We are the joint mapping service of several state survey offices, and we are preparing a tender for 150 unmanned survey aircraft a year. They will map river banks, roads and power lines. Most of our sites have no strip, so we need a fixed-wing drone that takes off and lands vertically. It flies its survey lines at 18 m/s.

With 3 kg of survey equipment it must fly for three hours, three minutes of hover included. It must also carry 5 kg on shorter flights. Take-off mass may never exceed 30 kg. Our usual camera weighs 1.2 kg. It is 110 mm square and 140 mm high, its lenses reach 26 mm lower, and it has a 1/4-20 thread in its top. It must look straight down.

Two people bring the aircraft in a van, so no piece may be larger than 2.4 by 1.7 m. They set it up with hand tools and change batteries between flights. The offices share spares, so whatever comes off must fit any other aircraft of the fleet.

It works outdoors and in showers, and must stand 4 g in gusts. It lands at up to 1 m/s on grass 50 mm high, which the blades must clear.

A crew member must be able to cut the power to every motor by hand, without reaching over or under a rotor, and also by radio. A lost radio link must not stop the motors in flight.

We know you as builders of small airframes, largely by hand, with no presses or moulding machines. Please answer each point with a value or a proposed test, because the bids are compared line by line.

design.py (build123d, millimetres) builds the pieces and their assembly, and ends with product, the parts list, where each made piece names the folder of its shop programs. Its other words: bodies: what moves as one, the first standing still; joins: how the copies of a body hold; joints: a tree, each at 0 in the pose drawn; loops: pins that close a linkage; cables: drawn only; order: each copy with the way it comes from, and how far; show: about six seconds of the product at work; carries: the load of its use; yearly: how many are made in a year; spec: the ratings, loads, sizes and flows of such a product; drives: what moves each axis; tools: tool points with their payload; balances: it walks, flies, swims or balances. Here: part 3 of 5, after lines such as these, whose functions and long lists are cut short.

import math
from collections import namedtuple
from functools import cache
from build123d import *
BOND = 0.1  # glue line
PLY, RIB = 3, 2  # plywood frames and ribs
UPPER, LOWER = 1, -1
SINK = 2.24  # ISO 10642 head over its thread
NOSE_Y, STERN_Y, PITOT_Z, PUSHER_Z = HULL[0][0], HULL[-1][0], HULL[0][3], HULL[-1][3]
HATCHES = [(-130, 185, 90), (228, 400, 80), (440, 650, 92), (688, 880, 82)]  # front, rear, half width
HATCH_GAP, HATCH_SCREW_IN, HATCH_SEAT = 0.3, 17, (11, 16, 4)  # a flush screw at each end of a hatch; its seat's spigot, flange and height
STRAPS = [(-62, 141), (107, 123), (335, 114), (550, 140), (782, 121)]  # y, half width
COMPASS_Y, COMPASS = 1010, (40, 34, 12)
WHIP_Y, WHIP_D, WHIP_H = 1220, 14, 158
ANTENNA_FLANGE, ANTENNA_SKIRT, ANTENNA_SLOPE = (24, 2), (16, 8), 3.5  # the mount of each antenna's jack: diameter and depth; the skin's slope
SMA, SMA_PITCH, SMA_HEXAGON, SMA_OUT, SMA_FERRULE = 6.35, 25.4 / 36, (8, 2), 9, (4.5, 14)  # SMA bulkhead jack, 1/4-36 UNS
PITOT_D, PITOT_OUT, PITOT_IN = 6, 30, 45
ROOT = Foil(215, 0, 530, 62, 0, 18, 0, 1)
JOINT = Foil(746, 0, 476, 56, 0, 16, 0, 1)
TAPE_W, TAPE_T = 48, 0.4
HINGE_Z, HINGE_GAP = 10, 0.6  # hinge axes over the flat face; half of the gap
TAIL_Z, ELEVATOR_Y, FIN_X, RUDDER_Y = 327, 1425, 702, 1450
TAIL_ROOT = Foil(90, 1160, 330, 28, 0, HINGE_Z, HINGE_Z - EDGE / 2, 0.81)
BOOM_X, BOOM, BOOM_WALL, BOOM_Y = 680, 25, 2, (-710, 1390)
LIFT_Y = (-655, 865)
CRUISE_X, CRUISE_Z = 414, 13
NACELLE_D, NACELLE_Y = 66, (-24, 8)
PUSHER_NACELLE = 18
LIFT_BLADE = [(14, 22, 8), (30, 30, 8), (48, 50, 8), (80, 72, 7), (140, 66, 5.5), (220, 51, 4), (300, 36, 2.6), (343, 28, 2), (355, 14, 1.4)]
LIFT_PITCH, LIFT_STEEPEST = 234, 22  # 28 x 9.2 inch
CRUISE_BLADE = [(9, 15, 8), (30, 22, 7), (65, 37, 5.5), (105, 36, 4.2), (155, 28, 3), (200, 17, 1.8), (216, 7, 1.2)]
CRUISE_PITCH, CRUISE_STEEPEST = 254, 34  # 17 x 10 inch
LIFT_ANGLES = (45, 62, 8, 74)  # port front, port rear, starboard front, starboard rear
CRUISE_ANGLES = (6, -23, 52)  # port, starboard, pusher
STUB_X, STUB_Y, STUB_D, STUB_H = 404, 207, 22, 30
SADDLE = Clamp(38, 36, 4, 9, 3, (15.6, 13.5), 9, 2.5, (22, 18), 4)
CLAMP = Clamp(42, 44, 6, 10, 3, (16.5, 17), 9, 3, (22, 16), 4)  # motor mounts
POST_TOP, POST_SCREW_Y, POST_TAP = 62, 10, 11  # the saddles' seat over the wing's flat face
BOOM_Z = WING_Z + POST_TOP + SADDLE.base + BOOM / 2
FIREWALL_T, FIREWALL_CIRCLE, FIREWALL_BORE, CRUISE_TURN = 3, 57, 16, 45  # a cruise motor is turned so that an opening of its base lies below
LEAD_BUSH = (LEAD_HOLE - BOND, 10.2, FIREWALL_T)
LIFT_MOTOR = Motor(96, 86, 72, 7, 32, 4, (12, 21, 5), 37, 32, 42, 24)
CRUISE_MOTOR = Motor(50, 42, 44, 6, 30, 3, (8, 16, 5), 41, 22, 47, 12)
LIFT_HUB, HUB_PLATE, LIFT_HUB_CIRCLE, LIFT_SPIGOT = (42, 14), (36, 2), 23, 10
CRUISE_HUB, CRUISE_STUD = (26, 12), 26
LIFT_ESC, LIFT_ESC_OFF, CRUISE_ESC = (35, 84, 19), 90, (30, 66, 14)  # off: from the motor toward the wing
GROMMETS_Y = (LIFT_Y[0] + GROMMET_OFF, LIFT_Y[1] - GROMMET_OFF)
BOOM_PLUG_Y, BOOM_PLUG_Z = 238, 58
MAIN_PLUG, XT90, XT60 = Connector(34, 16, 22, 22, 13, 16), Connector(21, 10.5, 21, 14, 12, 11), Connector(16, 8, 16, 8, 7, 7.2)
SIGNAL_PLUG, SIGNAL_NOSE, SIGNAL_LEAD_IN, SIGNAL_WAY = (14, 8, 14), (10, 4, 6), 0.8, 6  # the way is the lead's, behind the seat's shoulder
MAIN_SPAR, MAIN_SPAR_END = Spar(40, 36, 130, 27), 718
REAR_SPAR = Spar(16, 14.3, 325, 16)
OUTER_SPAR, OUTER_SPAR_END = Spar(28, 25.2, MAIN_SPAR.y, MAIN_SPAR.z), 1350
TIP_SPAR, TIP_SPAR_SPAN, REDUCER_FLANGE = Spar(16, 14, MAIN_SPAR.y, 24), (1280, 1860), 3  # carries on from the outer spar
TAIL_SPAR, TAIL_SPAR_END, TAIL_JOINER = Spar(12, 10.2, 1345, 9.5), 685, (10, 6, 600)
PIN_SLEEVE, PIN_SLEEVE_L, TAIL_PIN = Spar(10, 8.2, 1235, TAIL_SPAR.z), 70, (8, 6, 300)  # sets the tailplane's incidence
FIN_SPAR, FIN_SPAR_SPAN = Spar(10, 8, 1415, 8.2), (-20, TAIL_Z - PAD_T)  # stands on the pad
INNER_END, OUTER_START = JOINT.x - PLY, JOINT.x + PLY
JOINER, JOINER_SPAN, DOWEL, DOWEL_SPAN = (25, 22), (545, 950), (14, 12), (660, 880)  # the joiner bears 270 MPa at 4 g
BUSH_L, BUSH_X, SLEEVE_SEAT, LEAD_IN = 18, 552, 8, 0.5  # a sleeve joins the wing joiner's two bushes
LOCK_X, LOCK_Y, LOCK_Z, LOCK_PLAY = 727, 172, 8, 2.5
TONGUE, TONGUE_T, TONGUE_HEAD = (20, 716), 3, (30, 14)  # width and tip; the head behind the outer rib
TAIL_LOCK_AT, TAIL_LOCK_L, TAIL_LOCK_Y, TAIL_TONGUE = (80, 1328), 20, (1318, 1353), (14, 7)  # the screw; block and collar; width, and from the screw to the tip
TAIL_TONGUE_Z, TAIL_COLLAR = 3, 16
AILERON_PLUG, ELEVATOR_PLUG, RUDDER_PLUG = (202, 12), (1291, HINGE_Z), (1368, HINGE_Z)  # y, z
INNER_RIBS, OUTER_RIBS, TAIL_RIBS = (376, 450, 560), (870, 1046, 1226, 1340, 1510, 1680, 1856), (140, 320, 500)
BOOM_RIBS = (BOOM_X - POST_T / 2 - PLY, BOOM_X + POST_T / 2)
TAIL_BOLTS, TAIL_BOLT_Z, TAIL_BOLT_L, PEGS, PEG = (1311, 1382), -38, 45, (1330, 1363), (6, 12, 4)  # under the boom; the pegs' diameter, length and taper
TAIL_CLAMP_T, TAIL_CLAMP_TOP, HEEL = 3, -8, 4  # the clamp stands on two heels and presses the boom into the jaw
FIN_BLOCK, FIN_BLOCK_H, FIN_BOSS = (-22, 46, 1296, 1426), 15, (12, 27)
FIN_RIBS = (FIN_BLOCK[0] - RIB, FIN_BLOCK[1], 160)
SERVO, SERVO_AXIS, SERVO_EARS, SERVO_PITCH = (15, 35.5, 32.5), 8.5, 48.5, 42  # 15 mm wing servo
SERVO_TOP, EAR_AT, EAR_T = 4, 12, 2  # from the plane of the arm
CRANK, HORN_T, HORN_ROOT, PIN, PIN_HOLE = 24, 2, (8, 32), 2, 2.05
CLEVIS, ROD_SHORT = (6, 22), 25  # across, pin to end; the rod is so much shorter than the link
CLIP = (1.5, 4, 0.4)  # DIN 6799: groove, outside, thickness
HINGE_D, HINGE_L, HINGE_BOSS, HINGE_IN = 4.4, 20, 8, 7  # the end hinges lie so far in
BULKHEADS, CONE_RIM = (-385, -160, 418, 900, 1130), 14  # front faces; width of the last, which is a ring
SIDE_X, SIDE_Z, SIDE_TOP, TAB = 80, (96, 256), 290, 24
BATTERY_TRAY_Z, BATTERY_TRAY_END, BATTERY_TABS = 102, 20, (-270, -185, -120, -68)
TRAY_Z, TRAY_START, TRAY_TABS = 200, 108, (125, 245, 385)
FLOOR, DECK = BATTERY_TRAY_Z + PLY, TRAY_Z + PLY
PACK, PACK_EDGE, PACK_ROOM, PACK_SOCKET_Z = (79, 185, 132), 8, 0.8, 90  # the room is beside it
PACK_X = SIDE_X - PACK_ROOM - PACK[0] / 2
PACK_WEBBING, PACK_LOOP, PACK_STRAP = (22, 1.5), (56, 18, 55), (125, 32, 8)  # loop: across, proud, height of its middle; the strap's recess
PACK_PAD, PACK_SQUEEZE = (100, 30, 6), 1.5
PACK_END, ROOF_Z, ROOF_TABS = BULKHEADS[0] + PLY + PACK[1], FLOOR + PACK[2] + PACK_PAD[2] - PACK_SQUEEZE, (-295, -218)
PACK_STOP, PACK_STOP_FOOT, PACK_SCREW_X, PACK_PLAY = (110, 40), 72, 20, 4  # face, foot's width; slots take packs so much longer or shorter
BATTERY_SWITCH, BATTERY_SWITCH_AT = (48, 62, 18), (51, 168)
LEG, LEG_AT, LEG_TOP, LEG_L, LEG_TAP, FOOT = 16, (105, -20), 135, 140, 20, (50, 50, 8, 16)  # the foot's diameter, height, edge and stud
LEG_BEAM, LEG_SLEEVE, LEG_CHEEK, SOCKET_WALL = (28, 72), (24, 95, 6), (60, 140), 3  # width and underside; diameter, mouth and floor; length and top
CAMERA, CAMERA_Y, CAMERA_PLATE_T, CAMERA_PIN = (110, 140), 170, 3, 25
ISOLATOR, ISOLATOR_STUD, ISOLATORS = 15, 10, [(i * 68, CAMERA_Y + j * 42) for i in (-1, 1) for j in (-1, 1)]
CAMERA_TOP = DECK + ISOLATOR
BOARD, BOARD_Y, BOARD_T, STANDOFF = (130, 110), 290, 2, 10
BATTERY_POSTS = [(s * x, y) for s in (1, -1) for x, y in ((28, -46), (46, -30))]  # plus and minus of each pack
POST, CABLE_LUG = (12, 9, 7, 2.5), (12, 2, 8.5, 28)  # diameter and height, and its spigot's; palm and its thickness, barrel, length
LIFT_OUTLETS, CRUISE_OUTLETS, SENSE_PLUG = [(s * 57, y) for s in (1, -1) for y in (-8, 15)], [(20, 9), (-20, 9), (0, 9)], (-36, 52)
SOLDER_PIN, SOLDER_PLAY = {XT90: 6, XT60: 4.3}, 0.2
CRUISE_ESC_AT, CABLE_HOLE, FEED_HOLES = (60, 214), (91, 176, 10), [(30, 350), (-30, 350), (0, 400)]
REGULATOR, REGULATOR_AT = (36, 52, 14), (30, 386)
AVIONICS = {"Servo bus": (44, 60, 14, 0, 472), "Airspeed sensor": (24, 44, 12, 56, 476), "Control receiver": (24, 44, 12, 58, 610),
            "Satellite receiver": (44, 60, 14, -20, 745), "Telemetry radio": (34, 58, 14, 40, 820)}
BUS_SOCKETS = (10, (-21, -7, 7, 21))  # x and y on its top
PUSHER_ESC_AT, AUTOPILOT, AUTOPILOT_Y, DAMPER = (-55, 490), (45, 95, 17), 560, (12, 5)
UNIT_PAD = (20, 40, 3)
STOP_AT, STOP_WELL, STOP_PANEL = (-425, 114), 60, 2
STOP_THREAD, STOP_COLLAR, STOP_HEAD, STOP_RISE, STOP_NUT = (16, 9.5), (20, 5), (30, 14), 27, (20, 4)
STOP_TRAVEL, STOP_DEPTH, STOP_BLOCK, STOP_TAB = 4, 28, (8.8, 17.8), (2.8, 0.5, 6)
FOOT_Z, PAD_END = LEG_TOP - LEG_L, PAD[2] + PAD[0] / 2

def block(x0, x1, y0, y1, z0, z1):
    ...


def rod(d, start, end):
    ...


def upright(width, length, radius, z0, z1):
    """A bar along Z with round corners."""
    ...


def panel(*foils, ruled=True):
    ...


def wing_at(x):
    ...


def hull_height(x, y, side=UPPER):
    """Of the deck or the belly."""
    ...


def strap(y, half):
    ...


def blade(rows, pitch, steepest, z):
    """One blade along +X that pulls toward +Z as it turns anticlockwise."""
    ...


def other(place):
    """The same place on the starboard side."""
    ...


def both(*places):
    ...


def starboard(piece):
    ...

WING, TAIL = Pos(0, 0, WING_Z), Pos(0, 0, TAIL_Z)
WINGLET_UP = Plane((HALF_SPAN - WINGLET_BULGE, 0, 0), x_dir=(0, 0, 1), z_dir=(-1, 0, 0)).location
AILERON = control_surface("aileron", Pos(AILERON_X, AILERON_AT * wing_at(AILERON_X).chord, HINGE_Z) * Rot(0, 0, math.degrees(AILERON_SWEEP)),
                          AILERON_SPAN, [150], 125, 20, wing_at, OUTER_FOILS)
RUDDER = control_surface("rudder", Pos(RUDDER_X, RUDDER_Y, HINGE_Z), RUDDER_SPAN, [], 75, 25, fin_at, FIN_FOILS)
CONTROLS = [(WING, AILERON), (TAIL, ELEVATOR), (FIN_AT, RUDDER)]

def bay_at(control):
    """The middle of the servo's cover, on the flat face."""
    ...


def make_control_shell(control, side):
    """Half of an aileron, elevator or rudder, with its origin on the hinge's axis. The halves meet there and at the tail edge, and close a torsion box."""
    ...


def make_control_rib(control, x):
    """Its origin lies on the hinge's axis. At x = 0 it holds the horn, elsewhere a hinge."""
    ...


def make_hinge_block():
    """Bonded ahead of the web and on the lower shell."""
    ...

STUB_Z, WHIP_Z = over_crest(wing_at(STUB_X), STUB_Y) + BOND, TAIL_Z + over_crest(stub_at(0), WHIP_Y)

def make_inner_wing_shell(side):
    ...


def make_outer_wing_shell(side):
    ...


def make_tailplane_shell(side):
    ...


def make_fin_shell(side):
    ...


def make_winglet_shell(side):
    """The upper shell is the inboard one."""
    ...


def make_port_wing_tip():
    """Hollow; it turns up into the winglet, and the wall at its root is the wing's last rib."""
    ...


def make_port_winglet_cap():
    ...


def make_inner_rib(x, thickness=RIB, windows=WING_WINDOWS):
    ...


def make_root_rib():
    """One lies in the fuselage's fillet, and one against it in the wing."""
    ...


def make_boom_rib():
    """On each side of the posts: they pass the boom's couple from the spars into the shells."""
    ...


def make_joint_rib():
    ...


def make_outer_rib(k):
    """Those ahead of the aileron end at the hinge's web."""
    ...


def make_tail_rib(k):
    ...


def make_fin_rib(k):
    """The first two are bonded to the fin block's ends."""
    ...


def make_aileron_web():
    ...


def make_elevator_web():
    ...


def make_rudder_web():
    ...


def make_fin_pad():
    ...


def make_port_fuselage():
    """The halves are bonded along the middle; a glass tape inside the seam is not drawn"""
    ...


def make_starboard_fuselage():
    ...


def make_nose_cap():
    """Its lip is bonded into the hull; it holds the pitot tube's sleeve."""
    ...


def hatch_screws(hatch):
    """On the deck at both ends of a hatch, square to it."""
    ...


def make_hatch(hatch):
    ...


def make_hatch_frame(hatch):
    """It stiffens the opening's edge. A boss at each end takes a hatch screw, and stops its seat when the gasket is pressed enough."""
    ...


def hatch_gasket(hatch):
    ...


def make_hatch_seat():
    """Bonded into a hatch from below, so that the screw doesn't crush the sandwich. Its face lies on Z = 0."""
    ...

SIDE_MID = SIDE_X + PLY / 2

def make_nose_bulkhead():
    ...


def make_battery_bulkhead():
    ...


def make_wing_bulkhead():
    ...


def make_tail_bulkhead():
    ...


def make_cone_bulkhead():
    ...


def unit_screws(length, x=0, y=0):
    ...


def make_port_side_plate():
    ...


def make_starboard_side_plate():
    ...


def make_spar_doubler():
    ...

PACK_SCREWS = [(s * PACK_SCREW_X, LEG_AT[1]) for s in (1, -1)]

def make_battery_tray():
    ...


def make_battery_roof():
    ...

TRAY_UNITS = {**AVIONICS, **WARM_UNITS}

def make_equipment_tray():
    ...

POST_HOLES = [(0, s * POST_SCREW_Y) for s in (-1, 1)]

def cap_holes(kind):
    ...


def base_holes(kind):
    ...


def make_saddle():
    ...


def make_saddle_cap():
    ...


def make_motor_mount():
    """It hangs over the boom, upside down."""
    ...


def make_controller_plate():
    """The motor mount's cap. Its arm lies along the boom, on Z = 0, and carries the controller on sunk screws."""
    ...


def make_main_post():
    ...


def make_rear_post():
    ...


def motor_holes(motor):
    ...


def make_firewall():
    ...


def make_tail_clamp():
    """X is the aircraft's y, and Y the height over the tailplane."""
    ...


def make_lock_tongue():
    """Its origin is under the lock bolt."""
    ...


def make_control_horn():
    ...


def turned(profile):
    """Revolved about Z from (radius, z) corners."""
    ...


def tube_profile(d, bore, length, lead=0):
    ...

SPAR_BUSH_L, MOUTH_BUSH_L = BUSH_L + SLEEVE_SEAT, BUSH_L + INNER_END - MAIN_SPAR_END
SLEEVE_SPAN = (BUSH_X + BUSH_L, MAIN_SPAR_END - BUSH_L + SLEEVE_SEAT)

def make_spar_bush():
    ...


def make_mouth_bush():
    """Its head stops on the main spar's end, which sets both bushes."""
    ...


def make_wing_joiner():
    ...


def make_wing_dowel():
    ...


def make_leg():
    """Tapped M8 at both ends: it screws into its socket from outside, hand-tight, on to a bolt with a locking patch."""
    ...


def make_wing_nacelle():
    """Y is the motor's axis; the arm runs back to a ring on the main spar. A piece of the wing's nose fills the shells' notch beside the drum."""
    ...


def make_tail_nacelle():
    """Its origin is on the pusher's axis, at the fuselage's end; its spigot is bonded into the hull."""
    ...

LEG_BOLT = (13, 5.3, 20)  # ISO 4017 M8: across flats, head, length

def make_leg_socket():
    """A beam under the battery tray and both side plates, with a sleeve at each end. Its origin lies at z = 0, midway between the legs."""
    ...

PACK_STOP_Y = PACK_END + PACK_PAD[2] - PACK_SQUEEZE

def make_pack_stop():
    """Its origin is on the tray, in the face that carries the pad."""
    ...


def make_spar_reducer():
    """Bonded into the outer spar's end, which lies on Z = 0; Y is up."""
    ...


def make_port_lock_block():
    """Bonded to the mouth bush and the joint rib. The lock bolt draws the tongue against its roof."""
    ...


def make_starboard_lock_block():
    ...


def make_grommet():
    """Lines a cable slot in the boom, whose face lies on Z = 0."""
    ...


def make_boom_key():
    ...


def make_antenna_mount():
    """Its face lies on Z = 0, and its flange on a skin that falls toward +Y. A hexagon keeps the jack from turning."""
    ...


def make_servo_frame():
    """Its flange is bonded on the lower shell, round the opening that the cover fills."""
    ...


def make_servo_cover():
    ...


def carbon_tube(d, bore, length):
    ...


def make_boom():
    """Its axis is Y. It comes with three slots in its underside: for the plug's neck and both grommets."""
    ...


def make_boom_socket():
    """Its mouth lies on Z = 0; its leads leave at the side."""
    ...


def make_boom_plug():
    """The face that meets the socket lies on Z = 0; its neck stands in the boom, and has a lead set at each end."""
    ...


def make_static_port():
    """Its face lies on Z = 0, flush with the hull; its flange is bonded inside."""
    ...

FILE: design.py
def motor_base(m):
    bore, outside, width = m.bearing
    with BuildPart() as base:
        add(turned([(0, 1.5), (0, 0), (m.base / 2, 0), (m.base / 2, m.base_t), (outside / 2 + 2.5, m.base_t), (outside / 2 + 2.5, m.top - 5),
                    (outside / 2, m.top - 5), (outside / 2, m.top - 5 - width), (outside / 2 - 1.5, m.top - 5 - width), (outside / 2 - 1.5, 4 + width),
                    (outside / 2, 4 + width), (outside / 2, 4), (bore / 2 + 2.5, 4), (bore / 2 + 2.5, 1.5)]))
        with Locations(*motor_holes(m)):
            Hole(m.thread / 2, m.base_t)
        with PolarLocations(m.base / 2, 4, 45):
            Hole(m.base / 7, m.base_t)  # cooling air, and the way out for the phase leads
    return base.part


def motor_stator(m):
    with BuildPart() as stator:
        add(turned([(m.bearing[1] / 2 + 2.5, m.base_t + 3), (m.stator / 2, m.base_t + 3), (m.stator / 2, m.top - 6), (m.bearing[1] / 2 + 2.5, m.top - 6)]))
        with PolarLocations(m.stator * 0.45, m.teeth):
            Box(m.stator * 0.25, 1.6, 3 * m.top, mode=Mode.SUBTRACT)
    return stator.part


def motor_bearing(m):
    bore, outside, width = m.bearing
    return turned([(bore / 2, 0), (bore / 2 + 1.2, 0), (bore / 2 + 1.2, 0.3), (outside / 2 - 1.2, 0.3), (outside / 2 - 1.2, 0), (outside / 2, 0), (outside / 2, width),
                   (outside / 2 - 1.2, width), (outside / 2 - 1.2, width - 0.3), (bore / 2 + 1.2, width - 0.3), (bore / 2 + 1.2, width), (bore / 2, width)])


def motor_bell(m, stud, length, windows=0):
    shaft, rim, magnets = m.bearing[0] / 2 - 0.02, m.bell / 2, m.stator / 2 + 0.4
    with BuildPart() as bell:
        add(turned([(0, 2.5), (shaft + 1, 2.5), (shaft + 1, 3.9), (shaft, 3.9), (shaft, m.top - 4.9), (shaft + 1, m.top - 4.9), (shaft + 1, m.top - 3), (magnets, m.top - 3),
                    (magnets, m.base_t + 1), (rim, m.base_t + 1), (rim, m.top - 2), (rim - 2, m.top), (m.seat / 2, m.top), (m.seat / 2, m.height),
                    (stud / 2, m.height), (stud / 2, m.height + length), (0, m.height + length)]))
        if windows:
            with BuildSketch(Plane.XY.offset(m.top)):
                with PolarLocations((m.seat + m.stator) / 4, windows):
                    RectangleRounded((m.stator - m.seat) / 2 - 3, m.stator / 5, 2)
            extrude(amount=-3, mode=Mode.SUBTRACT)
    return bell.part


HUB_HOLES = [(i * LIFT_HUB_CIRCLE / 2 / math.sqrt(2), j * LIFT_HUB_CIRCLE / 2 / math.sqrt(2)) for i in (-1, 1) for j in (-1, 1)]


def make_lift_motor_bell():
    with BuildPart() as bell:
        add(motor_bell(LIFT_MOTOR, LIFT_SPIGOT - BOND, 6))
        with Locations(*((x, y, LIFT_MOTOR.height) for x, y in HUB_HOLES)):
            Hole(3 / 2, 7)
    return bell.part


@cache
def make_lift_propeller_ccw():
    (hub, height), (cover, cover_t) = LIFT_HUB, HUB_PLATE
    one = blade(LIFT_BLADE, LIFT_PITCH, LIFT_STEEPEST, height / 2 + 0.5)
    with BuildPart() as propeller:
        add(turned([(0, 0), (hub / 2, 0), (hub / 2, height - cover_t), (cover / 2, height - cover_t), (cover / 2, height), (0, height)]))
        add([one, one.rotate(Axis.Z, 180)])
        Hole(LIFT_SPIGOT / 2, height - cover_t)
        with Locations(*HUB_HOLES):
            Hole(3.2 / 2, height)
    return propeller.part


@cache
def make_cruise_propeller_ccw():
    one = blade(CRUISE_BLADE, CRUISE_PITCH, CRUISE_STEEPEST, CRUISE_HUB[1] / 2)
    with BuildPart() as propeller:
        Cylinder(CRUISE_HUB[0] / 2, CRUISE_HUB[1], align=(Align.CENTER, Align.CENTER, Align.MIN))
        add([one, one.rotate(Axis.Z, 180)])
        Hole(8.1 / 2, CRUISE_HUB[1])
    return propeller.part


def make_lift_propeller_cw():
    return starboard(make_lift_propeller_ccw())


def make_cruise_propeller_cw():
    return starboard(make_cruise_propeller_ccw())


UNIT_TAP = 6


def boxed_unit(width, length, height, fins=0, tapped=True):
    """A cased electronic unit with a socket in each end; a tapped one has two M3 holes underneath."""
    with BuildPart() as unit:
        Box(width, length, height, align=(Align.CENTER, Align.CENTER, Align.MIN))
        chamfer(unit.edges().group_by(Axis.Z)[-1], 0.8)
        with Locations(*((0, s * length / 2, height / 2) for s in (1, -1))):
            Box(width - 4, 3, 5, mode=Mode.SUBTRACT)
        if fins:
            with Locations((0, 0, height)):
                with GridLocations(width / (fins + 1), 0, fins, 1):
                    Box(1.5, length - 8, 4, mode=Mode.SUBTRACT)
        if tapped:
            with Locations(*unit_screws(length)):
                Hole(3 / 2, UNIT_TAP)
    return unit.part


def make_servo_bus():
    width, length, height, *_ = AVIONICS["Servo bus"]
    with BuildPart() as bus:
        add(boxed_unit(width, length, height, tapped=False))
        with Locations(*((s * BUS_SOCKETS[0], y, height) for s in (1, -1) for y in BUS_SOCKETS[1])):
            Box(10, 6, 8, mode=Mode.SUBTRACT)
    return bus.part


def make_stop_body():
    """The collar lies on Z = 0, the panel's front."""
    (d, length), (collar, high) = STOP_THREAD, STOP_COLLAR
    return turned([(0, -length), (d / 2, -length), (d / 2, 0), (collar / 2, 0), (collar / 2, high - 1), (collar / 2 - 1, high), (6.7, high), (6.7, 0), (0, 0)])


def make_stop_head():
    with BuildPart() as head:
        with Locations((0, 0, STOP_RISE)):
            Cylinder(STOP_HEAD[0] / 2, STOP_HEAD[1], align=(Align.CENTER, Align.CENTER, Align.MAX))
        fillet(head.edges().group_by(Axis.Z)[-1], STOP_HEAD[1] / 2)
        add(rod(13.2, (0, 0, STOP_COLLAR[1] - 0.8), (0, 0, STOP_RISE - 2)))
    return head.part


def make_stop_nut():
    with BuildPart() as nut:
        with BuildSketch(Plane.XY.offset(-STOP_PANEL)):
            Circle(STOP_NUT[0] / 2)
            Circle(STOP_THREAD[0] / 2, mode=Mode.SUBTRACT)
            with PolarLocations(STOP_NUT[0] / 2, 12):
                Circle(1, mode=Mode.SUBTRACT)
        extrude(amount=-STOP_NUT[1])
    return nut.part


STOP_TABS_Y = STOP_BLOCK[1] / 2 - 2.2


def make_stop_contacts():
    top = -STOP_THREAD[1]
    with BuildPart() as contacts:
        add(block(-STOP_COLLAR[0] / 2, STOP_COLLAR[0] / 2, -STOP_COLLAR[0] / 2, STOP_COLLAR[0] / 2, top - 6, top))
        with Locations((0, 0, -STOP_DEPTH)):
            with GridLocations(STOP_BLOCK[0], 0, 2, 1):
                Box(STOP_BLOCK[0] - 0.3, STOP_BLOCK[1], STOP_DEPTH + top - 5, align=(Align.CENTER, Align.CENTER, Align.MIN))
            with GridLocations(STOP_BLOCK[0], 2 * STOP_TABS_Y, 2, 2):
                Box(*STOP_TAB, align=(Align.CENTER, Align.CENTER, Align.MAX))
    return contacts.part


def make_autopilot():
    with BuildPart() as unit:
        Box(*AUTOPILOT, align=(Align.CENTER, Align.CENTER, Align.MIN))
        with Locations((0, 0, AUTOPILOT[2])):
            Box(38, 38, 16, align=(Align.CENTER, Align.CENTER, Align.MIN))
        chamfer(unit.edges().group_by(Axis.Z)[-1], 2)
        with Locations(*((x, s * y, AUTOPILOT[2]) for x in (-13, 0, 13) for y in (27, 38) for s in (1, -1))):
            Box(10, 4.5, 8, mode=Mode.SUBTRACT)  # sockets
    return unit.part


def make_camera():
    side, height = CAMERA
    with BuildPart() as camera:
        Box(side, side, height, align=(Align.CENTER, Align.CENTER, Align.MAX))
        fillet(camera.edges().filter_by(Axis.Z), 12)
        add([rod(34, (0, 0, 5 - height), (0, 0, -height - 26)), rod(5, (0, CAMERA_PIN, -1), (0, CAMERA_PIN, CAMERA_PLATE_T))])
        for x, y in ((1, 1), (1, -1), (-1, 1), (-1, -1)):
            add(rod(30, (24 * x, 24 * y, 12 - height), (38 * x, 38 * y, -height - 16)))
        Hole(6.35 / 2, 8)  # 1/4-20 UNC
    return camera.part


def rounded_box(width, length, height, radius):
    return upright(width, length, radius, 0, height)


def make_battery_pack():
    with BuildPart() as pack:
        Box(*PACK, align=(Align.CENTER, Align.MIN, Align.MIN))
        fillet(pack.edges(), PACK_EDGE)
        (band, t), (across, proud, level), (long, wide, deep) = PACK_WEBBING, PACK_LOOP, PACK_STRAP
        with BuildSketch(Plane.XY.offset(level)):
            with Locations((0, PACK[1])):
                RectangleRounded(across, 2 * proud, 12)
                RectangleRounded(across - 2 * t, 2 * (proud - t), 12 - t, mode=Mode.SUBTRACT)
        extrude(amount=band / 2, both=True)
        with Locations((0, PACK[1] / 2, PACK[2])):
            Box(wide, long, 2 * deep, mode=Mode.SUBTRACT)
            Box(band, long, t, align=(Align.CENTER, Align.CENTER, Align.MAX))  # the strap has slack, and rises 30 in the hand
        with Locations((0, PACK[1], PACK_SOCKET_Z)):
            Box(MAIN_PLUG.wide, 2 * MAIN_PLUG.socket, MAIN_PLUG.long, mode=Mode.SUBTRACT)
    return pack.part


def power_socket(kind, pins=False):
    """Its mouth lies on Z = 0, and its poles along X; the slanted ends key the plug."""
    with BuildPart() as socket:
        Box(kind.long, kind.wide, kind.socket, align=(Align.CENTER, Align.CENTER, Align.MAX))
        with BuildSketch():
            Trapezoid(kind.long - 2.4, kind.wide - 2.4, 75)
        extrude(amount=-kind.nose - 1, mode=Mode.SUBTRACT)
        if pins:
            add([rod(SOLDER_PIN[kind], (s * kind.pitch / 2, 0, -kind.socket), (s * kind.pitch / 2, 0, -kind.socket - BOARD_T - 1)) for s in (1, -1)])
    return socket.part


def power_plug(kind):
    with BuildPart() as plug:
        Box(kind.long, kind.wide, kind.plug, align=(Align.CENTER, Align.CENTER, Align.MIN))
        with BuildSketch():
            Trapezoid(kind.long - 2.5, kind.wide - 2.5, 75)
        extrude(amount=-kind.nose)
        chamfer(plug.edges().group_by(Axis.Z)[0], LEAD_IN)
    return plug.part

def make_signal_socket():
    """Its mouth lies on Z = 0; the slanted ends key the plug."""
    long, wide, depth = SIGNAL_NOSE
    with BuildPart() as socket:
        Box(*SIGNAL_PLUG, align=(Align.CENTER, Align.CENTER, Align.MAX))
        with BuildSketch():
            Trapezoid(long + 0.3, wide + 0.3, 75)
        extrude(amount=-depth - 0.5, mode=Mode.SUBTRACT)
        chamfer(socket.faces().sort_by(Axis.Z)[-1].inner_wires()[0].edges(), SIGNAL_LEAD_IN)
    return socket.part


def make_signal_plug():
    with BuildPart() as plug:
        Box(*SIGNAL_PLUG, align=(Align.CENTER, Align.CENTER, Align.MIN))
        with BuildSketch():
            Trapezoid(*SIGNAL_NOSE[:2], 75)
        extrude(amount=-SIGNAL_NOSE[2])
        chamfer(plug.edges().group_by(Axis.Z)[0], SIGNAL_LEAD_IN)
    return plug.part


def make_battery_post():
    d, height, spigot, depth = POST
    return turned([(5 / 2, -depth), (spigot / 2, -depth), (spigot / 2, 0), (d / 2, 0), (d / 2, height), (5 / 2, height)])


def make_cable_lug():
    """The barrel points to +Y."""
    palm, t, barrel, length = CABLE_LUG
    with BuildPart() as lug:
        with BuildSketch():
            with Locations((0, 5)):
                SlotCenterToCenter(10, palm, rotation=90)
            Circle(5.3 / 2, mode=Mode.SUBTRACT)
        extrude(amount=t)
        add(rod(barrel, (0, 10, barrel / 2 + BOND), (0, length, barrel / 2 + BOND)))
    return lug.part


def make_servo_case():
    """The output's axis is Z, and the arm lies on Z = 0."""
    width, length, height = SERVO
    middle = SERVO_AXIS - length / 2
    with BuildPart() as case:
        with BuildSketch(Plane.XY.offset(-SERVO_TOP)):
            with Locations((0, middle)):
                RectangleRounded(width, length, 1.5)
        extrude(amount=-height)
        with BuildSketch(Plane.XY.offset(-EAR_AT)):
            with Locations((0, middle)):
                RectangleRounded(width - 1, SERVO_EARS, 1.5)
                with Locations((0, SERVO_PITCH / 2), (0, -SERVO_PITCH / 2)):
                    Circle(1.25, mode=Mode.SUBTRACT)
        extrude(amount=-EAR_T)
        with Locations((0, 0, -SERVO_TOP)):
            Cylinder(5.5, 3)
            Hole(6.1 / 2, 8)
    return case.part


def make_servo_arm():
    with BuildPart() as arm:
        with BuildSketch():
            Circle(5)
            Polygon((-4.5, 0), (-3, -CRANK), (3, -CRANK), (4.5, 0), align=None)
            with Locations((0, -CRANK)):
                Circle(3.3)
                Circle(PIN_HOLE / 2, mode=Mode.SUBTRACT)
        extrude(amount=HORN_T / 2, both=True)
        add(rod(6, (0, 0, -SERVO_TOP - 7.9), (0, 0, HORN_T / 2 + 1.5)))
    return arm.part


def make_clevis():
    """Its pin is the X axis; the shank points to +Y."""
    side, length = CLEVIS
    with BuildPart() as fork:
        with BuildSketch(Plane.YZ):
            with Locations((4, 0)):
                RectangleRounded(14, side, 2.5)
            Circle(PIN_HOLE / 2, mode=Mode.SUBTRACT)
        extrude(amount=side / 2, both=True)
        add(rod(side - 1, (0, 9, 0), (0, length, 0)))
        Box(HORN_T + 0.4, 17, side + 1, mode=Mode.SUBTRACT)
        add(rod(3, (0, 10.5, 0), (0, length, 0)), mode=Mode.SUBTRACT)
    return fork.part


CLIP_AT = CLEVIS[0] + 0.1


def make_clevis_pin():
    """The face under its head lies on Z = 0."""
    r, groove, end = PIN / 2, CLIP[0] / 2, CLIP_AT + CLIP[2] + 0.05
    return turned([(0, -0.8), (r + 0.75, -0.8), (r + 0.75, 0), (r, 0), (r, CLIP_AT), (groove, CLIP_AT), (groove, end), (r, end), (r, end + 0.6), (r - 0.3, end + 0.9), (0, end + 0.9)])


def make_clevis_clip():
    with BuildPart() as clip:
        with BuildSketch():
            Circle(CLIP[1] / 2)
            Circle(CLIP[0] / 2, mode=Mode.SUBTRACT)
            Rectangle(CLIP[1], 0.85 * CLIP[0], align=(Align.MIN, Align.CENTER), mode=Mode.SUBTRACT)
        extrude(amount=CLIP[2])
    return clip.part


def make_hinge_fork():
    with BuildPart() as fork:  # the barbs on both shanks are not drawn
        with BuildSketch():
            with BuildLine():
                Polyline((0, HINGE_D / 2), (0, -HINGE_L), (HINGE_D / 2 - 1, -HINGE_L), (HINGE_D / 2, 2 - HINGE_L), (HINGE_D / 2, 0))
                RadiusArc((HINGE_D / 2, 0), (0, HINGE_D / 2), -HINGE_D / 2)
            make_face()
        revolve(axis=Axis.Y)
        add(block(-0.8, 0.8, -2.3, 3, -3, 3), mode=Mode.SUBTRACT)
        add(rod(1.2, (-1.5, 0, 0), (1.5, 0, 0)))
    return fork.part


def make_hinge_tongue():
    with BuildPart() as tongue:
        with BuildSketch(Plane.YZ):
            Circle(1.9)
            with Locations((2.5, 0)):
                Rectangle(3, 2.4)
            Circle(0.65, mode=Mode.SUBTRACT)
        extrude(amount=0.7, both=True)
        with Locations(Rot(-90, 0, 0)):
            add(turned([(0, 3.2), (HINGE_D / 2, 3.2), (HINGE_D / 2, HINGE_L - 2), (HINGE_D / 2 - 1, HINGE_L), (0, HINGE_L)]))
    return tongue.part


def make_joint_tape():
    def band(grow):
        stations = [wing_at(JOINT.x + s * (TAPE_W / 2 + past)) for s, past in ((-1, grow < TAPE_T), (0, 0), (1, grow < TAPE_T))]
        return panel(*(f._replace(x=f.x - JOINT.x, le=-grow, chord=f.chord + 2 * grow, top=f.top + grow, low=-grow, tail=-grow, nose=f.nose) for f in stations))

    with BuildPart() as tape:
        add(band(2 * BOND + TAPE_T))
        add(band(2 * BOND), mode=Mode.SUBTRACT)
    return tape.part


def make_boom_end_plug():
    with BuildPart() as plug:
        add(rounded_box(BOOM, BOOM, 4, 2))
        chamfer(plug.edges().group_by(Axis.Z)[-1], 1)
        with BuildSketch():
            RectangleRounded(BOOM - 2 * BOOM_WALL + 0.08, BOOM - 2 * BOOM_WALL + 0.08, 1)
            RectangleRounded(BOOM - 2 * BOOM_WALL - 3, BOOM - 2 * BOOM_WALL - 3, 1, mode=Mode.SUBTRACT)
        extrude(amount=-13)
    return plug.part


def antenna(outside):
    """Its rim seats on the mount, round the jack's nut."""
    nut, over_nut = SMA_HEXAGON[0] / 2 + 1, SMA_HEXAGON[1] + 0.5
    return turned([(0, SMA_OUT + 1), (SMA / 2, SMA_OUT + 1), (SMA / 2, over_nut), (nut, over_nut), (nut, 0), *outside])


def make_stub_antenna():
    r = STUB_D / 2
    return antenna([(r, 0), (r, STUB_H - 3), (r - 3, STUB_H), (0, STUB_H)])


def make_whip_antenna():
    return antenna([(WHIP_D / 2, 0), (WHIP_D / 2, 21), (WHIP_D / 2 - 1.5, 27), (3, WHIP_H), (2, WHIP_H + 2), (0, WHIP_H + 2)])


def make_antenna_jack():
    """The mount's face lies on Z = 0."""
    (across, high), (ferrule, depth), shoulder = SMA_HEXAGON, SMA_FERRULE, -ANTENNA_FLANGE[1]
    with BuildPart() as jack:
        add(turned([(0, -depth), (ferrule / 2, -depth), (ferrule / 2, shoulder), (SMA / 2, shoulder), (SMA / 2, SMA_OUT - 0.4), (SMA / 2 - 0.4, SMA_OUT), (0, SMA_OUT)]))
        with BuildSketch(Plane.XY.offset(shoulder)):
            RegularPolygon(across / 2, 6, major_radius=False)
        extrude(amount=-high)
    return jack.part


def make_pitot_tube():
    length = PITOT_OUT + PITOT_IN
    return turned([(1, 0), (PITOT_D / 2, 0), (PITOT_D / 2, length - 4), (1.5, length), (1, length)])


def make_compass():
    with BuildPart() as case:
        Box(*COMPASS, align=(Align.CENTER, Align.CENTER, Align.MIN))
        chamfer(case.edges().group_by(Axis.Z)[-1], 3)
    return case.part


def make_isolator():
    r = ISOLATOR / 2
    half = [(0, -ISOLATOR_STUD), (2, -ISOLATOR_STUD), (2, 0), (r, 0), (r, 1.5), (r - 3, r - 2)]
    return turned([*half, *((x, ISOLATOR - z) for x, z in half[::-1])])


def make_rubber_foot():
    d, height, edge, stud = FOOT
    with BuildPart() as foot:
        Cylinder(d / 2, height, align=(Align.CENTER, Align.CENTER, Align.MAX))
        fillet(foot.edges().group_by(Axis.Z)[0], edge)
        add(plain_rod(8, -2, stud))
    return foot.part


# ---------------------------------------------------------------- fasteners: the face under the head, or the top of a sunk head, lies on Z = 0
def screw(d, length, head, key=0, depth=0):
    with BuildPart() as bolt:
        add(turned([(0, -length), (0.38 * d, -length), (d / 2, 0.12 * d - length), *head, (0, head[-1][1])]))
        if key:
            with BuildSketch(Plane.XY.offset(head[-1][1])):
                RegularPolygon(key / 2, 6, major_radius=False)
            extrude(amount=-depth, mode=Mode.SUBTRACT)
    return bolt.part


def cap_screw(d, length):
    r, key = {3: (2.75, 2.5), 4: (3.5, 3), 5: (4.25, 4)}[d]
    return screw(d, length, [(d / 2, 0), (r, 0), (r, 0.9 * d), (r - 0.1 * d, d)], key, 0.55 * d)


def button_screw(d, length):
    return screw(d, length, [(d / 2, 0), (0.95 * d, 0), (0.95 * d, 0.1 * d), (0.75 * d, 0.37 * d), (0.42 * d, 0.55 * d)], {3: 2, 4: 2.5}[d], 0.35 * d)


def sunk_screw(d, length):
    return screw(d, length, [(d / 2, (1 - SINK) * d / 2), (SINK * d / 2, 0)], {3: 2, 4: 2.5, 5: 3}[d], 0.4 * d)


def make_leg_bolt():
    across, head, length = LEG_BOLT
    with BuildPart() as bolt:
        add(screw(8, length, [(8 / 2, head)]))
        add(hexagon(across, 6, head))
    return bolt.part


def make_tapping_screw():
    with BuildPart() as bolt:
        add(turned([(0, -6.5), (0.2, -6.5), (1.1, -4.74), (1.1, 0), (2.1, 0), (2.1, 1.06), (1.4, 1.83), (0, 1.83)]))
        with Locations((0, 0, 1.83)):
            Box(2, 0.5, 1.8, mode=Mode.SUBTRACT)
            Box(0.5, 2, 1.8, mode=Mode.SUBTRACT)
    return bolt.part


def thumb_screw(d, length, head, high):
    with BuildPart() as bolt:
        add(screw(d, length, [(d / 2, 0), (head / 4 + 0.5, 0), (head / 4 + 0.5, high - 4), (head / 2, high - 4), (head / 2, high)]))
        with Locations((0, 0, high - 2)):
            with PolarLocations(head / 2 + 0.3, 20):
                Cylinder(0.9, 4, mode=Mode.SUBTRACT)
    return bolt.part


def make_standoff():
    with BuildPart() as standoff:
        Cylinder(0.59 * 5.5, STANDOFF, align=(Align.CENTER, Align.CENTER, Align.MIN))
        chamfer(standoff.edges().filter_by(GeomType.CIRCLE), 0.44)
        with BuildSketch():
            RegularPolygon(5.5 / 2, 6, major_radius=False, rotation=30)
            Circle(3 / 2, mode=Mode.SUBTRACT)
        extrude(amount=STANDOFF, mode=Mode.INTERSECT)
    return standoff.part


def hexagon(across, bore, height):
    with BuildPart() as piece:
        with BuildSketch():
            RegularPolygon(across / 2, 6, major_radius=False)
            Circle(bore / 2, mode=Mode.SUBTRACT)
        extrude(amount=height)
    return piece.part


def nylon_nut(d):
    across, body, high = {4: (7, 3.2, 5), 8: (13, 6.8, 9.2)}[d]
    with BuildPart() as nut:
        add(hexagon(across, d, body))
        add(turned([(d / 2, body), (0.47 * across, body), (0.4 * across, high), (d / 2, high)]))
    return nut.part


def insert(d, length):
    return turned([(d / 2, -length), (d / 2 + 0.5, -length), (d / 2 + 0.5, 0), (d / 2, 0)])


def plain_rod(d, z0, z1):
    return turned([(0, z0), (0.38 * d, z0), (d / 2, z0 + 0.1 * d), (d / 2, z1 - 0.1 * d), (0.38 * d, z1), (0, z1)])


# ================================================================ places: port first, then starboard
HERE, UPSIDE_DOWN, FORWARD, AFT = Location(), Rot(0, 180, 0), Rot(90, 0, 0), Rot(-90, 0, 0)


def spanwise(x, y, z):
    """Z points to port, and Y up."""
    return Plane((x, y, z), x_dir=(0, 1, 0), z_dir=(1, 0, 0)).location


def lying(x, y, z):
    """Z points to port, and Y aft."""
    return Plane((x, y, z), x_dir=(0, 0, -1), z_dir=(1, 0, 0)).location


def along(start, end):
    return Plane(start, z_dir=Vector(end) - Vector(start)).location


def pattern(places, holes, z=0, turn=HERE):
    return [place * Pos(x, y, z) * turn for place in places for x, y in holes]


def on_spar(spar, x):
    return WING * spanwise(x, spar.y, spar.z)


def ribs_at(frame, *stations, thickness=RIB):
    """A flat rib serves on both sides."""
    return [*(frame * Pos(x, 0, 0) for x in stations), *(other(frame) * Pos(-x - thickness, 0, 0) for x in stations)]


WINGLETS, BOOMS, UNDER_BOOM = both(WING * WINGLET_UP), both(Pos(BOOM_X, 0, BOOM_Z)), BOOM_Z - BOOM / 2
# The lift motors stand upright: in hover the wing propellers, run against each other, help the rotors' torque with the yaw.
LIFT, LIFT_HANDS = both(*(Pos(BOOM_X, y, BOOM_Z + BOOM / 2 + CLAMP.base) for y in LIFT_Y)), (-1, 1, 1, -1)
LIFT_BELLS = [place * Rot(0, 0, angle) for place, angle in zip(LIFT, LIFT_ANGLES)]
LIFT_PROPELLERS = [place * Pos(0, 0, LIFT_MOTOR.height) for place in LIFT_BELLS]
MOUNTS = [place * UPSIDE_DOWN for place in LIFT]
CONTROLLER_PLATES = both(*(Pos(BOOM_X, y, UNDER_BOOM) * UPSIDE_DOWN * Rot(0, 0, turn) for y, turn in zip(LIFT_Y, (0, 180))))
SADDLES = both(*(WING * Pos(BOOM_X, spar.y, POST_TOP) for spar in (MAIN_SPAR, REAR_SPAR)))
SADDLE_CAPS = [place * Pos(0, 0, SADDLE.base + BOOM) for place in SADDLES]
FIREWALLS = [*both(WING * Pos(CRUISE_X, NACELLE_Y[0], CRUISE_Z) * FORWARD), Pos(0, STERN_Y + PUSHER_NACELLE, PUSHER_Z) * AFT * Rot(0, 0, 180)]
CRUISE, CRUISE_HANDS = [place * Pos(0, 0, FIREWALL_T) for place in FIREWALLS], (-1, 1, 1)
HUB_TOP, WASHER = CRUISE_MOTOR.height + CRUISE_HUB[1], (16, 8.4, 1.6)
CRUISE_PROPELLERS = [*(place * Pos(0, 0, CRUISE_MOTOR.height) * Rot(0, 0, angle) for place, angle in zip(CRUISE[:2], CRUISE_ANGLES)),
                     CRUISE[2] * Pos(0, 0, HUB_TOP) * Rot(180, 0, 0) * Rot(0, 0, CRUISE_ANGLES[2])]
LIFT_ESCS = [place * Pos(0, LIFT_ESC_OFF, CLAMP.cap) for place in CONTROLLER_PLATES]
WING_ESCS, BATTERY_SWITCHES = (both(lying(SIDE_X + PLY, *at)) for at in (CRUISE_ESC_AT, BATTERY_SWITCH_AT))
UNITS = {name: Pos(x, y, DECK + UNIT_PAD[2] * (name in AVIONICS)) for name, (*_, x, y) in TRAY_UNITS.items()}
AUTOPILOT_AT, STOP_BUTTON = Pos(0, AUTOPILOT_Y, DECK + DAMPER[1]), Pos(0, *STOP_AT) * UPSIDE_DOWN
DAMPERS = [(i * (AUTOPILOT[0] / 2 - 8), AUTOPILOT_Y + j * (AUTOPILOT[1] / 2 - 10)) for i in (-1, 1) for j in (-1, 1)]
BOARD_AT, CAMERA_AT = Pos(0, BOARD_Y, DECK + STANDOFF), Pos(0, CAMERA_Y, CAMERA_TOP)
BOARD_TOP = DECK + STANDOFF + BOARD_T
POSTS = pattern([BOARD_AT], BATTERY_POSTS, BOARD_T)
CABLE_LUGS = [place * Pos(0, 0, POST[1]) * Rot(0, 0, -math.copysign(90, x)) for place, (x, _) in zip(POSTS, BATTERY_POSTS)]
LIFT_PLUGS, CRUISE_PLUGS = (pattern([BOARD_AT], at, BOARD_T + kind.socket, Rot(0, 0, 90)) for kind, at in ((XT90, LIFT_OUTLETS), (XT60, CRUISE_OUTLETS)))
SHROUD_AT = BOARD_AT * Pos(0, 0, BOARD_T)
PACKS = both(Pos(PACK_X, BULKHEADS[0] + PLY, FLOOR))
MAIN_PLUGS = [place * Plane((0, PACK[1], PACK_SOCKET_Z), x_dir=(0, 0, 1), z_dir=(0, 1, 0)).location for place in PACKS]  # both alike, with plus on top
BOOM_PLUGS = both(WING * Pos(BOOM_X, BOOM_PLUG_Y, BOOM_PLUG_Z))
SIGNAL_PLUGS = both(WING * spanwise(JOINT.x, *AILERON_PLUG), *(TAIL * spanwise(TAIL_ROOT.x, *at) for at in (ELEVATOR_PLUG, RUDDER_PLUG)), TAIL * spanwise(FIN_X, *RUDDER_PLUG))
LOCK = WING * Pos(LOCK_X, LOCK_Y, LOCK_Z)
TAIL_LOCKS = both(TAIL * Pos(*TAIL_LOCK_AT, TAIL_TONGUE_Z) * UPSIDE_DOWN)
HATCH_SCREWS = [place for hatch in HATCHES for place in hatch_screws(hatch)]
LEGS = both(Pos(*LEG_AT, FOOT_Z))
ANTENNAS = [*both(WING * Pos(STUB_X, STUB_Y, STUB_Z)), Pos(0, WHIP_Y, WHIP_Z) * Rot(0, 0, 180)]
COMPASS_AT = Pos(0, COMPASS_Y, round(hull_height(0, COMPASS_Y - COMPASS[1] / 2), 2))
TAIL_BOLT_AT = both(*(TAIL * spanwise(FIN_X, y, TAIL_BOLT_Z) * UPSIDE_DOWN for y in TAIL_BOLTS))
TAIL_CLAMP = TAIL * spanwise(BOOM_X - BOOM / 2 - TAIL_CLAMP_T, 0, 0)
FIN_SCREWS = both(TAIL * spanwise(FIN_X, TAIL_SPAR.y, TAIL_SPAR.z))


def at_controls(local):
    """Ailerons, elevators and rudders: the places that local gives for each."""
    return both(*(frame * place for frame, control in CONTROLS for place in local(control)))


HORNS = at_controls(lambda c: [c.at])
HINGES = at_controls(lambda c: [c.at * Pos(x, 0, 0) for x in c.hinges])
BAYS = at_controls(lambda c: [bay_at(c)])
SERVOS = at_controls(lambda c: [c.at * lying(0, -c.link, 0)])
SERVO_ARMS = at_controls(lambda c: [c.at * spanwise(0, -c.link, 0)])
CLEVISES = at_controls(lambda c: [c.at * Pos(0, -c.link, -CRANK), c.at * Pos(0, 0, -CRANK) * Rot(0, 0, 180)])
CLEVIS_PINS = [place * spanwise(-CLEVIS[0] / 2, 0, 0) for place in CLEVISES]
PUSHRODS = at_controls(lambda c: [c.at * Pos(0, -ROD_SHORT / 2, -CRANK) * AFT])
EAR_HOLES = [(0, SERVO_AXIS - SERVO[1] / 2 + s * SERVO_PITCH / 2) for s in (-1, 1)]


def web_places(n):
    """The starboard web is the port one, turned over."""
    return [HORNS[n], HORNS[n + len(CONTROLS)] * Pos(0, -2 * HINGE_GAP - RIB, 0) * Rot(0, 0, 180)]


def control_rib_places(n, k):
    """The first rib holds the horn, the others a hinge each."""
    return both(HORNS[n] * Pos((0, *CONTROLS[n][1].hinges)[k], 0, 0))


def bearing_places(motors, m):
    return [place * Pos(0, 0, z) for place in motors for z in (4, m.top - 5 - m.bearing[2])]


# carbon tubes: outside, bore, length
TUBES = {"Main spar": (*MAIN_SPAR[:2], 2 * MAIN_SPAR_END), "Rear spar": (*REAR_SPAR[:2], 2 * INNER_END),
         "Outer spar": (*OUTER_SPAR[:2], OUTER_SPAR_END - OUTER_START),
         "Tail spar": (*TAIL_SPAR[:2], TAIL_SPAR_END - TAIL_ROOT.x), "Tail joiner": TAIL_JOINER,
         "Tip spar": (*TIP_SPAR[:2], TIP_SPAR_SPAN[1] - TIP_SPAR_SPAN[0]), "Joiner sleeve": (*OUTER_SPAR[:2], SLEEVE_SPAN[1] - SLEEVE_SPAN[0]),
         "Incidence pin": TAIL_PIN, "Pin sleeve": (*PIN_SLEEVE[:2], PIN_SLEEVE_L),
         "Fin spar": (*FIN_SPAR[:2], FIN_SPAR_SPAN[1] - FIN_SPAR_SPAN[0])}

if __name__ == "__main__":
    tube = {name: carbon_tube(*sizes) for name, sizes in TUBES.items()}
    unit = {name: boxed_unit(*sizes[:3], tapped=False) for name, sizes in AVIONICS.items()}
    regulator, battery_switch, lift_controller, cruise_controller = boxed_unit(*REGULATOR, 5), boxed_unit(*BATTERY_SWITCH), boxed_unit(*LIFT_ESC, 6), boxed_unit(*CRUISE_ESC, 4)
    inner_wing, outer_wing, winglet, tailplane, fin = ({side: make(side) for side in (UPPER, LOWER)} for make in (
        make_inner_wing_shell, make_outer_wing_shell, make_winglet_shell, make_tailplane_shell, make_fin_shell))
    aileron, elevator, rudder = ({side: make_control_shell(control, side) for side in (UPPER, LOWER)} for _, control in CONTROLS)
    aileron_ribs, elevator_ribs, rudder_ribs = ([make_control_rib(control, x) for x in (0, *control.hinges)] for _, control in CONTROLS)
    inner_ribs, outer_ribs = [make_inner_rib(x) for x in INNER_RIBS], [make_outer_rib(k) for k in range(len(OUTER_RIBS))]
    tail_ribs, fin_ribs = [make_tail_rib(k) for k in range(len(TAIL_RIBS))], [make_fin_rib(k) for k in range(len(FIN_RIBS))]
    root_rib, boom_rib, joint_rib, hinge_block, hatch_seat = make_root_rib(), make_boom_rib(), make_joint_rib(), make_hinge_block(), make_hatch_seat()
    aileron_web, elevator_web, rudder_web, fin_pad = make_aileron_web(), make_elevator_web(), make_rudder_web(), make_fin_pad()
    saddle, saddle_cap, motor_mount, controller_plate, firewall = make_saddle(), make_saddle_cap(), make_motor_mount(), make_controller_plate(), make_firewall()
    main_post, rear_post, wing_nacelle, leg = make_main_post(), make_rear_post(), make_wing_nacelle(), make_leg()
    spar_bush, mouth_bush, joiner, dowel = make_spar_bush(), make_mouth_bush(), make_wing_joiner(), make_wing_dowel()
    tongue, reducer, tail_clamp, boom = make_lock_tongue(), make_spar_reducer(), make_tail_clamp(), make_boom()
    horn, servo_frame, servo_cover = make_control_horn(), make_servo_frame(), make_servo_cover()
    servo_case, servo_arm, clevis, hinge_fork, hinge_tongue = make_servo_case(), make_servo_arm(), make_clevis(), make_hinge_fork(), make_hinge_tongue()
    doubler, clevis_pin, clevis_clip, unit_pad = make_spar_doubler(), make_clevis_pin(), make_clevis_clip(), rounded_box(*UNIT_PAD, 2)
    long_rod, short_rod = plain_rod(3, ROD_SHORT - AILERON.link, 0), plain_rod(3, ROD_SHORT - RUDDER.link, 0)
    lift_base, lift_stator, lift_bearing, lift_bell = motor_base(LIFT_MOTOR), motor_stator(LIFT_MOTOR), motor_bearing(LIFT_MOTOR), make_lift_motor_bell()
    cruise_base, cruise_stator, cruise_bearing = motor_base(CRUISE_MOTOR), motor_stator(CRUISE_MOTOR), motor_bearing(CRUISE_MOTOR)
    cruise_bell, propeller_nut, propeller_washer = motor_bell(CRUISE_MOTOR, 8, CRUISE_STUD, 6), nylon_nut(8), turned(tube_profile(*WASHER))
    lift_cw, lift_ccw, cruise_ccw = make_lift_propeller_cw(), make_lift_propeller_ccw(), make_cruise_propeller_ccw()
    pack, main_socket, main_plug, battery_post, cable_lug = make_battery_pack(), power_socket(MAIN_PLUG), power_plug(MAIN_PLUG), make_battery_post(), make_cable_lug()
    lift_socket, cruise_socket, xt90_plug, xt60_plug = power_socket(XT90, pins=True), power_socket(XT60, pins=True), power_plug(XT90), power_plug(XT60)
    boom_socket, boom_plug, signal_socket, signal_plug = make_boom_socket(), make_boom_plug(), make_signal_socket(), make_signal_plug()
    grommet, static_port, stop_screw = make_grommet(), make_static_port(), thumb_screw(5, 16, 20, 11.5)
    isolator, damper, standoff, foot = make_isolator(), plain_rod(DAMPER[0], 0, DAMPER[1]), make_standoff(), make_rubber_foot()
    lead_bush = turned(tube_profile(*LEAD_BUSH, 0.3))
    end_plug, stub_antenna, tape, fin_screw = make_boom_end_plug(), make_stub_antenna(), make_joint_tape(), thumb_screw(5, FIN_BOSS[1] + 8, 20, 11.5)
    m3x6, m3x8, m3x10, m3x20, tapping = button_screw(3, 6), button_screw(3, 8), cap_screw(3, 10), cap_screw(3, 20), make_tapping_screw()
    m4x12, m4x45, m5x10, m8x20, m4_nut = sunk_screw(4, 12), cap_screw(4, TAIL_BOLT_L), cap_screw(5, 10), make_leg_bolt(), nylon_nut(4)
    boom_key, m4x10, button_m3x10, pack_pad = make_boom_key(), cap_screw(4, 10), button_screw(3, 10), rounded_box(*PACK_PAD, 2)
    antenna_mount, antenna_jack, jack_nut = make_antenna_mount(), make_antenna_jack(), hexagon(SMA_HEXAGON[0], SMA, SMA_HEXAGON[1])
    insert3, insert4, insert5, m3_nut, sunk_m3x8 = insert(3, 6), insert(4, 8), insert(5, 8), hexagon(5.5, 3, 2.4), sunk_screw(3, 8)

    assembly = Compound(children=[
        HERE * make_port_fuselage(),  # Port fuselage half-1
        HERE * make_starboard_fuselage(),  # Starboard fuselage half-1
        HERE * make_nose_cap(),  # Nose cap-1
        HERE * make_hatch(HATCHES[0]),  # Battery hatch-1
        HERE * make_hatch(HATCHES[1]),  # Power hatch-1
        HERE * make_hatch(HATCHES[2]),  # Autopilot hatch-1
        HERE * make_hatch(HATCHES[3]),  # Radio hatch-1
        HERE * make_hatch_frame(HATCHES[0]),  # Battery hatch frame-1
        HERE * make_hatch_frame(HATCHES[1]),  # Power hatch frame-1
        HERE * make_hatch_frame(HATCHES[2]),  # Autopilot hatch frame-1
        HERE * make_hatch_frame(HATCHES[3]),  # Radio hatch frame-1
        *[place * hatch_seat for place in HATCH_SCREWS],  # Hatch seat
        *[place * Pos(0, 0, -HATCH_SEAT[2]) * insert4 for place in HATCH_SCREWS],  # Hatch insert
        *[place * m4x12 for place in HATCH_SCREWS],  # Hatch screw, nylon patch
        HERE * hatch_gasket(HATCHES[0]),  # Battery hatch gasket-1
        HERE * hatch_gasket(HATCHES[1]),  # Power hatch gasket-1
        HERE * hatch_gasket(HATCHES[2]),  # Autopilot hatch gasket-1
        HERE * hatch_gasket(HATCHES[3]),  # Radio hatch gasket-1
        HERE * strap(*STRAPS[0]),  # Front battery hatch strap-1
        HERE * strap(*STRAPS[1]),  # Rear battery hatch strap-1
        HERE * strap(*STRAPS[2]),  # Power hatch strap-1
        HERE * strap(*STRAPS[3]),  # Autopilot hatch strap-1
        HERE * strap(*STRAPS[4]),  # Radio hatch strap-1
        Pos(0, BULKHEADS[0], 0) * make_nose_bulkhead(),  # Nose bulkhead-1
        Pos(0, BULKHEADS[1], 0) * make_battery_bulkhead(),  # Battery bulkhead-1
        Pos(0, BULKHEADS[2], 0) * make_wing_bulkhead(),  # Wing bulkhead-1
        Pos(0, BULKHEADS[3], 0) * make_tail_bulkhead(),  # Tail bulkhead-1
        Pos(0, BULKHEADS[4], 0) * make_cone_bulkhead(),  # Cone bulkhead-1
        Pos(SIDE_MID, 0, 0) * make_port_side_plate(),  # Port side plate-1
        Pos(-SIDE_MID, 0, 0) * make_starboard_side_plate(),  # Starboard side plate-1
        Pos(0, 0, BATTERY_TRAY_Z) * make_battery_tray(),  # Battery tray-1
        Pos(0, 0, ROOF_Z) * make_battery_roof(),  # Battery roof-1
        Pos(0, PACK_STOP_Y, FLOOR) * make_pack_stop(),  # Pack stop-1
        Pos(0, PACK_STOP_Y, FLOOR + PACK_STOP[1] / 2) * FORWARD * pack_pad,  # Pack pad-1
        *[Pos(0, y + s * 5, ROOF_Z - PACK_PAD[2]) * pack_pad for y, s in zip(ROOF_TABS, (-1, 1))],  # Roof pad
        *[place * insert5 for place in pattern([HERE], PACK_SCREWS, BATTERY_TRAY_Z)],  # Pack stop insert
        *[place * stop_screw for place in pattern([HERE], PACK_SCREWS, FLOOR + SOCKET_WALL)],  # Pack stop screw
        *[place * doubler for place in both(*(on_spar(MAIN_SPAR, SIDE_X + k * PLY) for k in (1, 2)))],  # Spar doubler
        Pos(0, 0, TRAY_Z) * make_equipment_tray(),  # Equipment tray-1
        Pos(0, STERN_Y, PUSHER_Z) * make_tail_nacelle(),  # Tail nacelle-1
        Pos(0, LEG_AT[1], 0) * make_leg_socket(),  # Leg socket-1
        *[place * leg for place in LEGS],  # Leg
        *[place * foot for place in LEGS],  # Rubber foot
        *[place * Pos(0, 0, LEG_L + LEG_SLEEVE[2]) * m8x20 for place in LEGS],  # Leg bolt, nylon patch

        on_spar(MAIN_SPAR, -MAIN_SPAR_END) * tube["Main spar"],  # Main spar-1
        on_spar(REAR_SPAR, -INNER_END) * tube["Rear spar"],  # Rear spar-1
        WING * inner_wing[UPPER],  # Port inner wing upper shell-1
        WING * starboard(inner_wing[UPPER]),  # Starboard inner wing upper shell-1
        WING * inner_wing[LOWER],  # Port inner wing lower shell-1
        WING * starboard(inner_wing[LOWER]),  # Starboard inner wing lower shell-1

        *[place * root_rib for place in ribs_at(WING, ROOT.x - PLY, ROOT.x, thickness=PLY)],  # Root rib
        *[place * inner_ribs[0] for place in ribs_at(WING, INNER_RIBS[0])],  # Inner rib A
        *[place * inner_ribs[1] for place in ribs_at(WING, INNER_RIBS[1])],  # Inner rib B
        *[place * inner_ribs[2] for place in ribs_at(WING, INNER_RIBS[2])],  # Inner rib C
        *[place * boom_rib for place in ribs_at(WING, *BOOM_RIBS, thickness=PLY)],  # Boom rib
        *[place * wing_nacelle for place in both(WING * Pos(CRUISE_X, 0, CRUISE_Z))],  # Wing nacelle
        *[place * main_post for place in both(WING * Pos(BOOM_X, MAIN_SPAR.y, MAIN_SPAR.z))],  # Main post
        *[place * rear_post for place in both(WING * Pos(BOOM_X, REAR_SPAR.y, REAR_SPAR.z))],  # Rear post
        *[place * spar_bush for place in both(on_spar(MAIN_SPAR, BUSH_X + SPAR_BUSH_L) * UPSIDE_DOWN)],  # Spar bush
        *[place * tube["Joiner sleeve"] for place in both(on_spar(MAIN_SPAR, SLEEVE_SPAN[0]))],  # Joiner sleeve
        *[place * mouth_bush for place in both(on_spar(MAIN_SPAR, MAIN_SPAR_END - BUSH_L))],  # Mouth bush
        WING * make_port_lock_block(),  # Port lock block-1
        WING * make_starboard_lock_block(),  # Starboard lock block-1
        *[place * insert5 for place in both(LOCK * Pos(0, 0, TONGUE_T) * UPSIDE_DOWN)],  # Lock insert
        *[place * tongue for place in (LOCK, other(LOCK) * Rot(0, 0, 180))],  # Lock tongue
        *[place * m5x10 for place in both(LOCK * UPSIDE_DOWN)],  # Lock bolt, nylon patch
        *[place * joint_rib for place in ribs_at(WING, INNER_END, JOINT.x, thickness=PLY)],  # Joint rib
        WING * outer_wing[UPPER],  # Port outer wing upper shell-1
        WING * starboard(outer_wing[UPPER]),  # Starboard outer wing upper shell-1
        WING * outer_wing[LOWER],  # Port outer wing lower shell-1
        WING * starboard(outer_wing[LOWER]),  # Starboard outer wing lower shell-1
        *[place * outer_ribs[0] for place in ribs_at(WING, OUTER_RIBS[0])],  # Outer rib A
        *[place * outer_ribs[1] for place in ribs_at(WING, OUTER_RIBS[1])],  # Outer rib B
        *[place * outer_ribs[2] for place in ribs_at(WING, OUTER_RIBS[2])],  # Outer rib C
        *[place * outer_ribs[3] for place in ribs_at(WING, OUTER_RIBS[3])],  # Outer rib D
        *[place * outer_ribs[4] for place in ribs_at(WING, OUTER_RIBS[4])],  # Outer rib E
        *[place * outer_ribs[5] for place in ribs_at(WING, OUTER_RIBS[5])],  # Outer rib F
        *[place * outer_ribs[6] for place in ribs_at(WING, OUTER_RIBS[6])],  # Outer rib G
        WING * make_port_wing_tip(),  # Port wing tip-1
        WING * starboard(make_port_wing_tip()),  # Starboard wing tip-1
        WINGLETS[0] * winglet[UPPER],  # Port winglet inner shell-1
        WINGLETS[1] * starboard(winglet[UPPER]),  # Starboard winglet inner shell-1
        WINGLETS[0] * winglet[LOWER],  # Port winglet outer shell-1
        WINGLETS[1] * starboard(winglet[LOWER]),  # Starboard winglet outer shell-1
        WINGLETS[0] * make_port_winglet_cap(),  # Port winglet cap-1
        WINGLETS[1] * starboard(make_port_winglet_cap()),  # Starboard winglet cap-1
        *[place * tube["Outer spar"] for place in both(on_spar(OUTER_SPAR, OUTER_START))],  # Outer spar
        *[place * reducer for place in both(on_spar(OUTER_SPAR, OUTER_SPAR_END))],  # Spar reducer
        *[place * tube["Tip spar"] for place in both(on_spar(TIP_SPAR, TIP_SPAR_SPAN[0]))],  # Tip spar
        *[place * joiner for place in both(on_spar(MAIN_SPAR, JOINER_SPAN[0]))],  # Wing joiner
        *[place * dowel for place in both(on_spar(REAR_SPAR, DOWEL_SPAN[0]))],  # Wing dowel
        WING * Pos(JOINT.x, 0, 0) * tape,  # Port joint tape-1
        WING * Pos(-JOINT.x, 0, 0) * starboard(tape),  # Starboard joint tape-1

        BOOMS[0] * boom,  # Port boom-1
        BOOMS[1] * boom,  # Starboard boom-1
        *[place * Pos(0, y, 0) * turn * end_plug for place in BOOMS for y, turn in zip(BOOM_Y, (FORWARD, AFT))],  # Boom end plug
        *[place * grommet for place in pattern(BOOMS, [(0, y) for y in GROMMETS_Y], -BOOM / 2, UPSIDE_DOWN)],  # Grommet
        *[place * saddle for place in SADDLES],  # Saddle
        *[place * m4x12 for place in pattern(SADDLES, POST_HOLES, SADDLE.base)],  # Saddle screw, thread lock
        *[place * saddle_cap for place in SADDLE_CAPS],  # Saddle cap
        *[place * boom_key for place in SADDLE_CAPS[::2]],  # Boom key
        *[place * button_m3x10 for place in pattern(SADDLE_CAPS, cap_holes(SADDLE), SADDLE.cap)],  # Saddle cap screw, nylon patch
        *[place * motor_mount for place in MOUNTS],  # Motor mount
        *[place * controller_plate for place in CONTROLLER_PLATES],  # Controller plate
        *[place * m3x10 for place in pattern(CONTROLLER_PLATES, cap_holes(CLAMP), CLAMP.cap)],  # Clamp screw, thread lock
        *[place * m4x12 for place in pattern(MOUNTS, base_holes(CLAMP), CLAMP.base)],  # Lift motor screw, thread lock
        *[place * lift_base for place in LIFT],  # Lift motor base
        *[place * lift_stator for place in LIFT],  # Lift motor stator
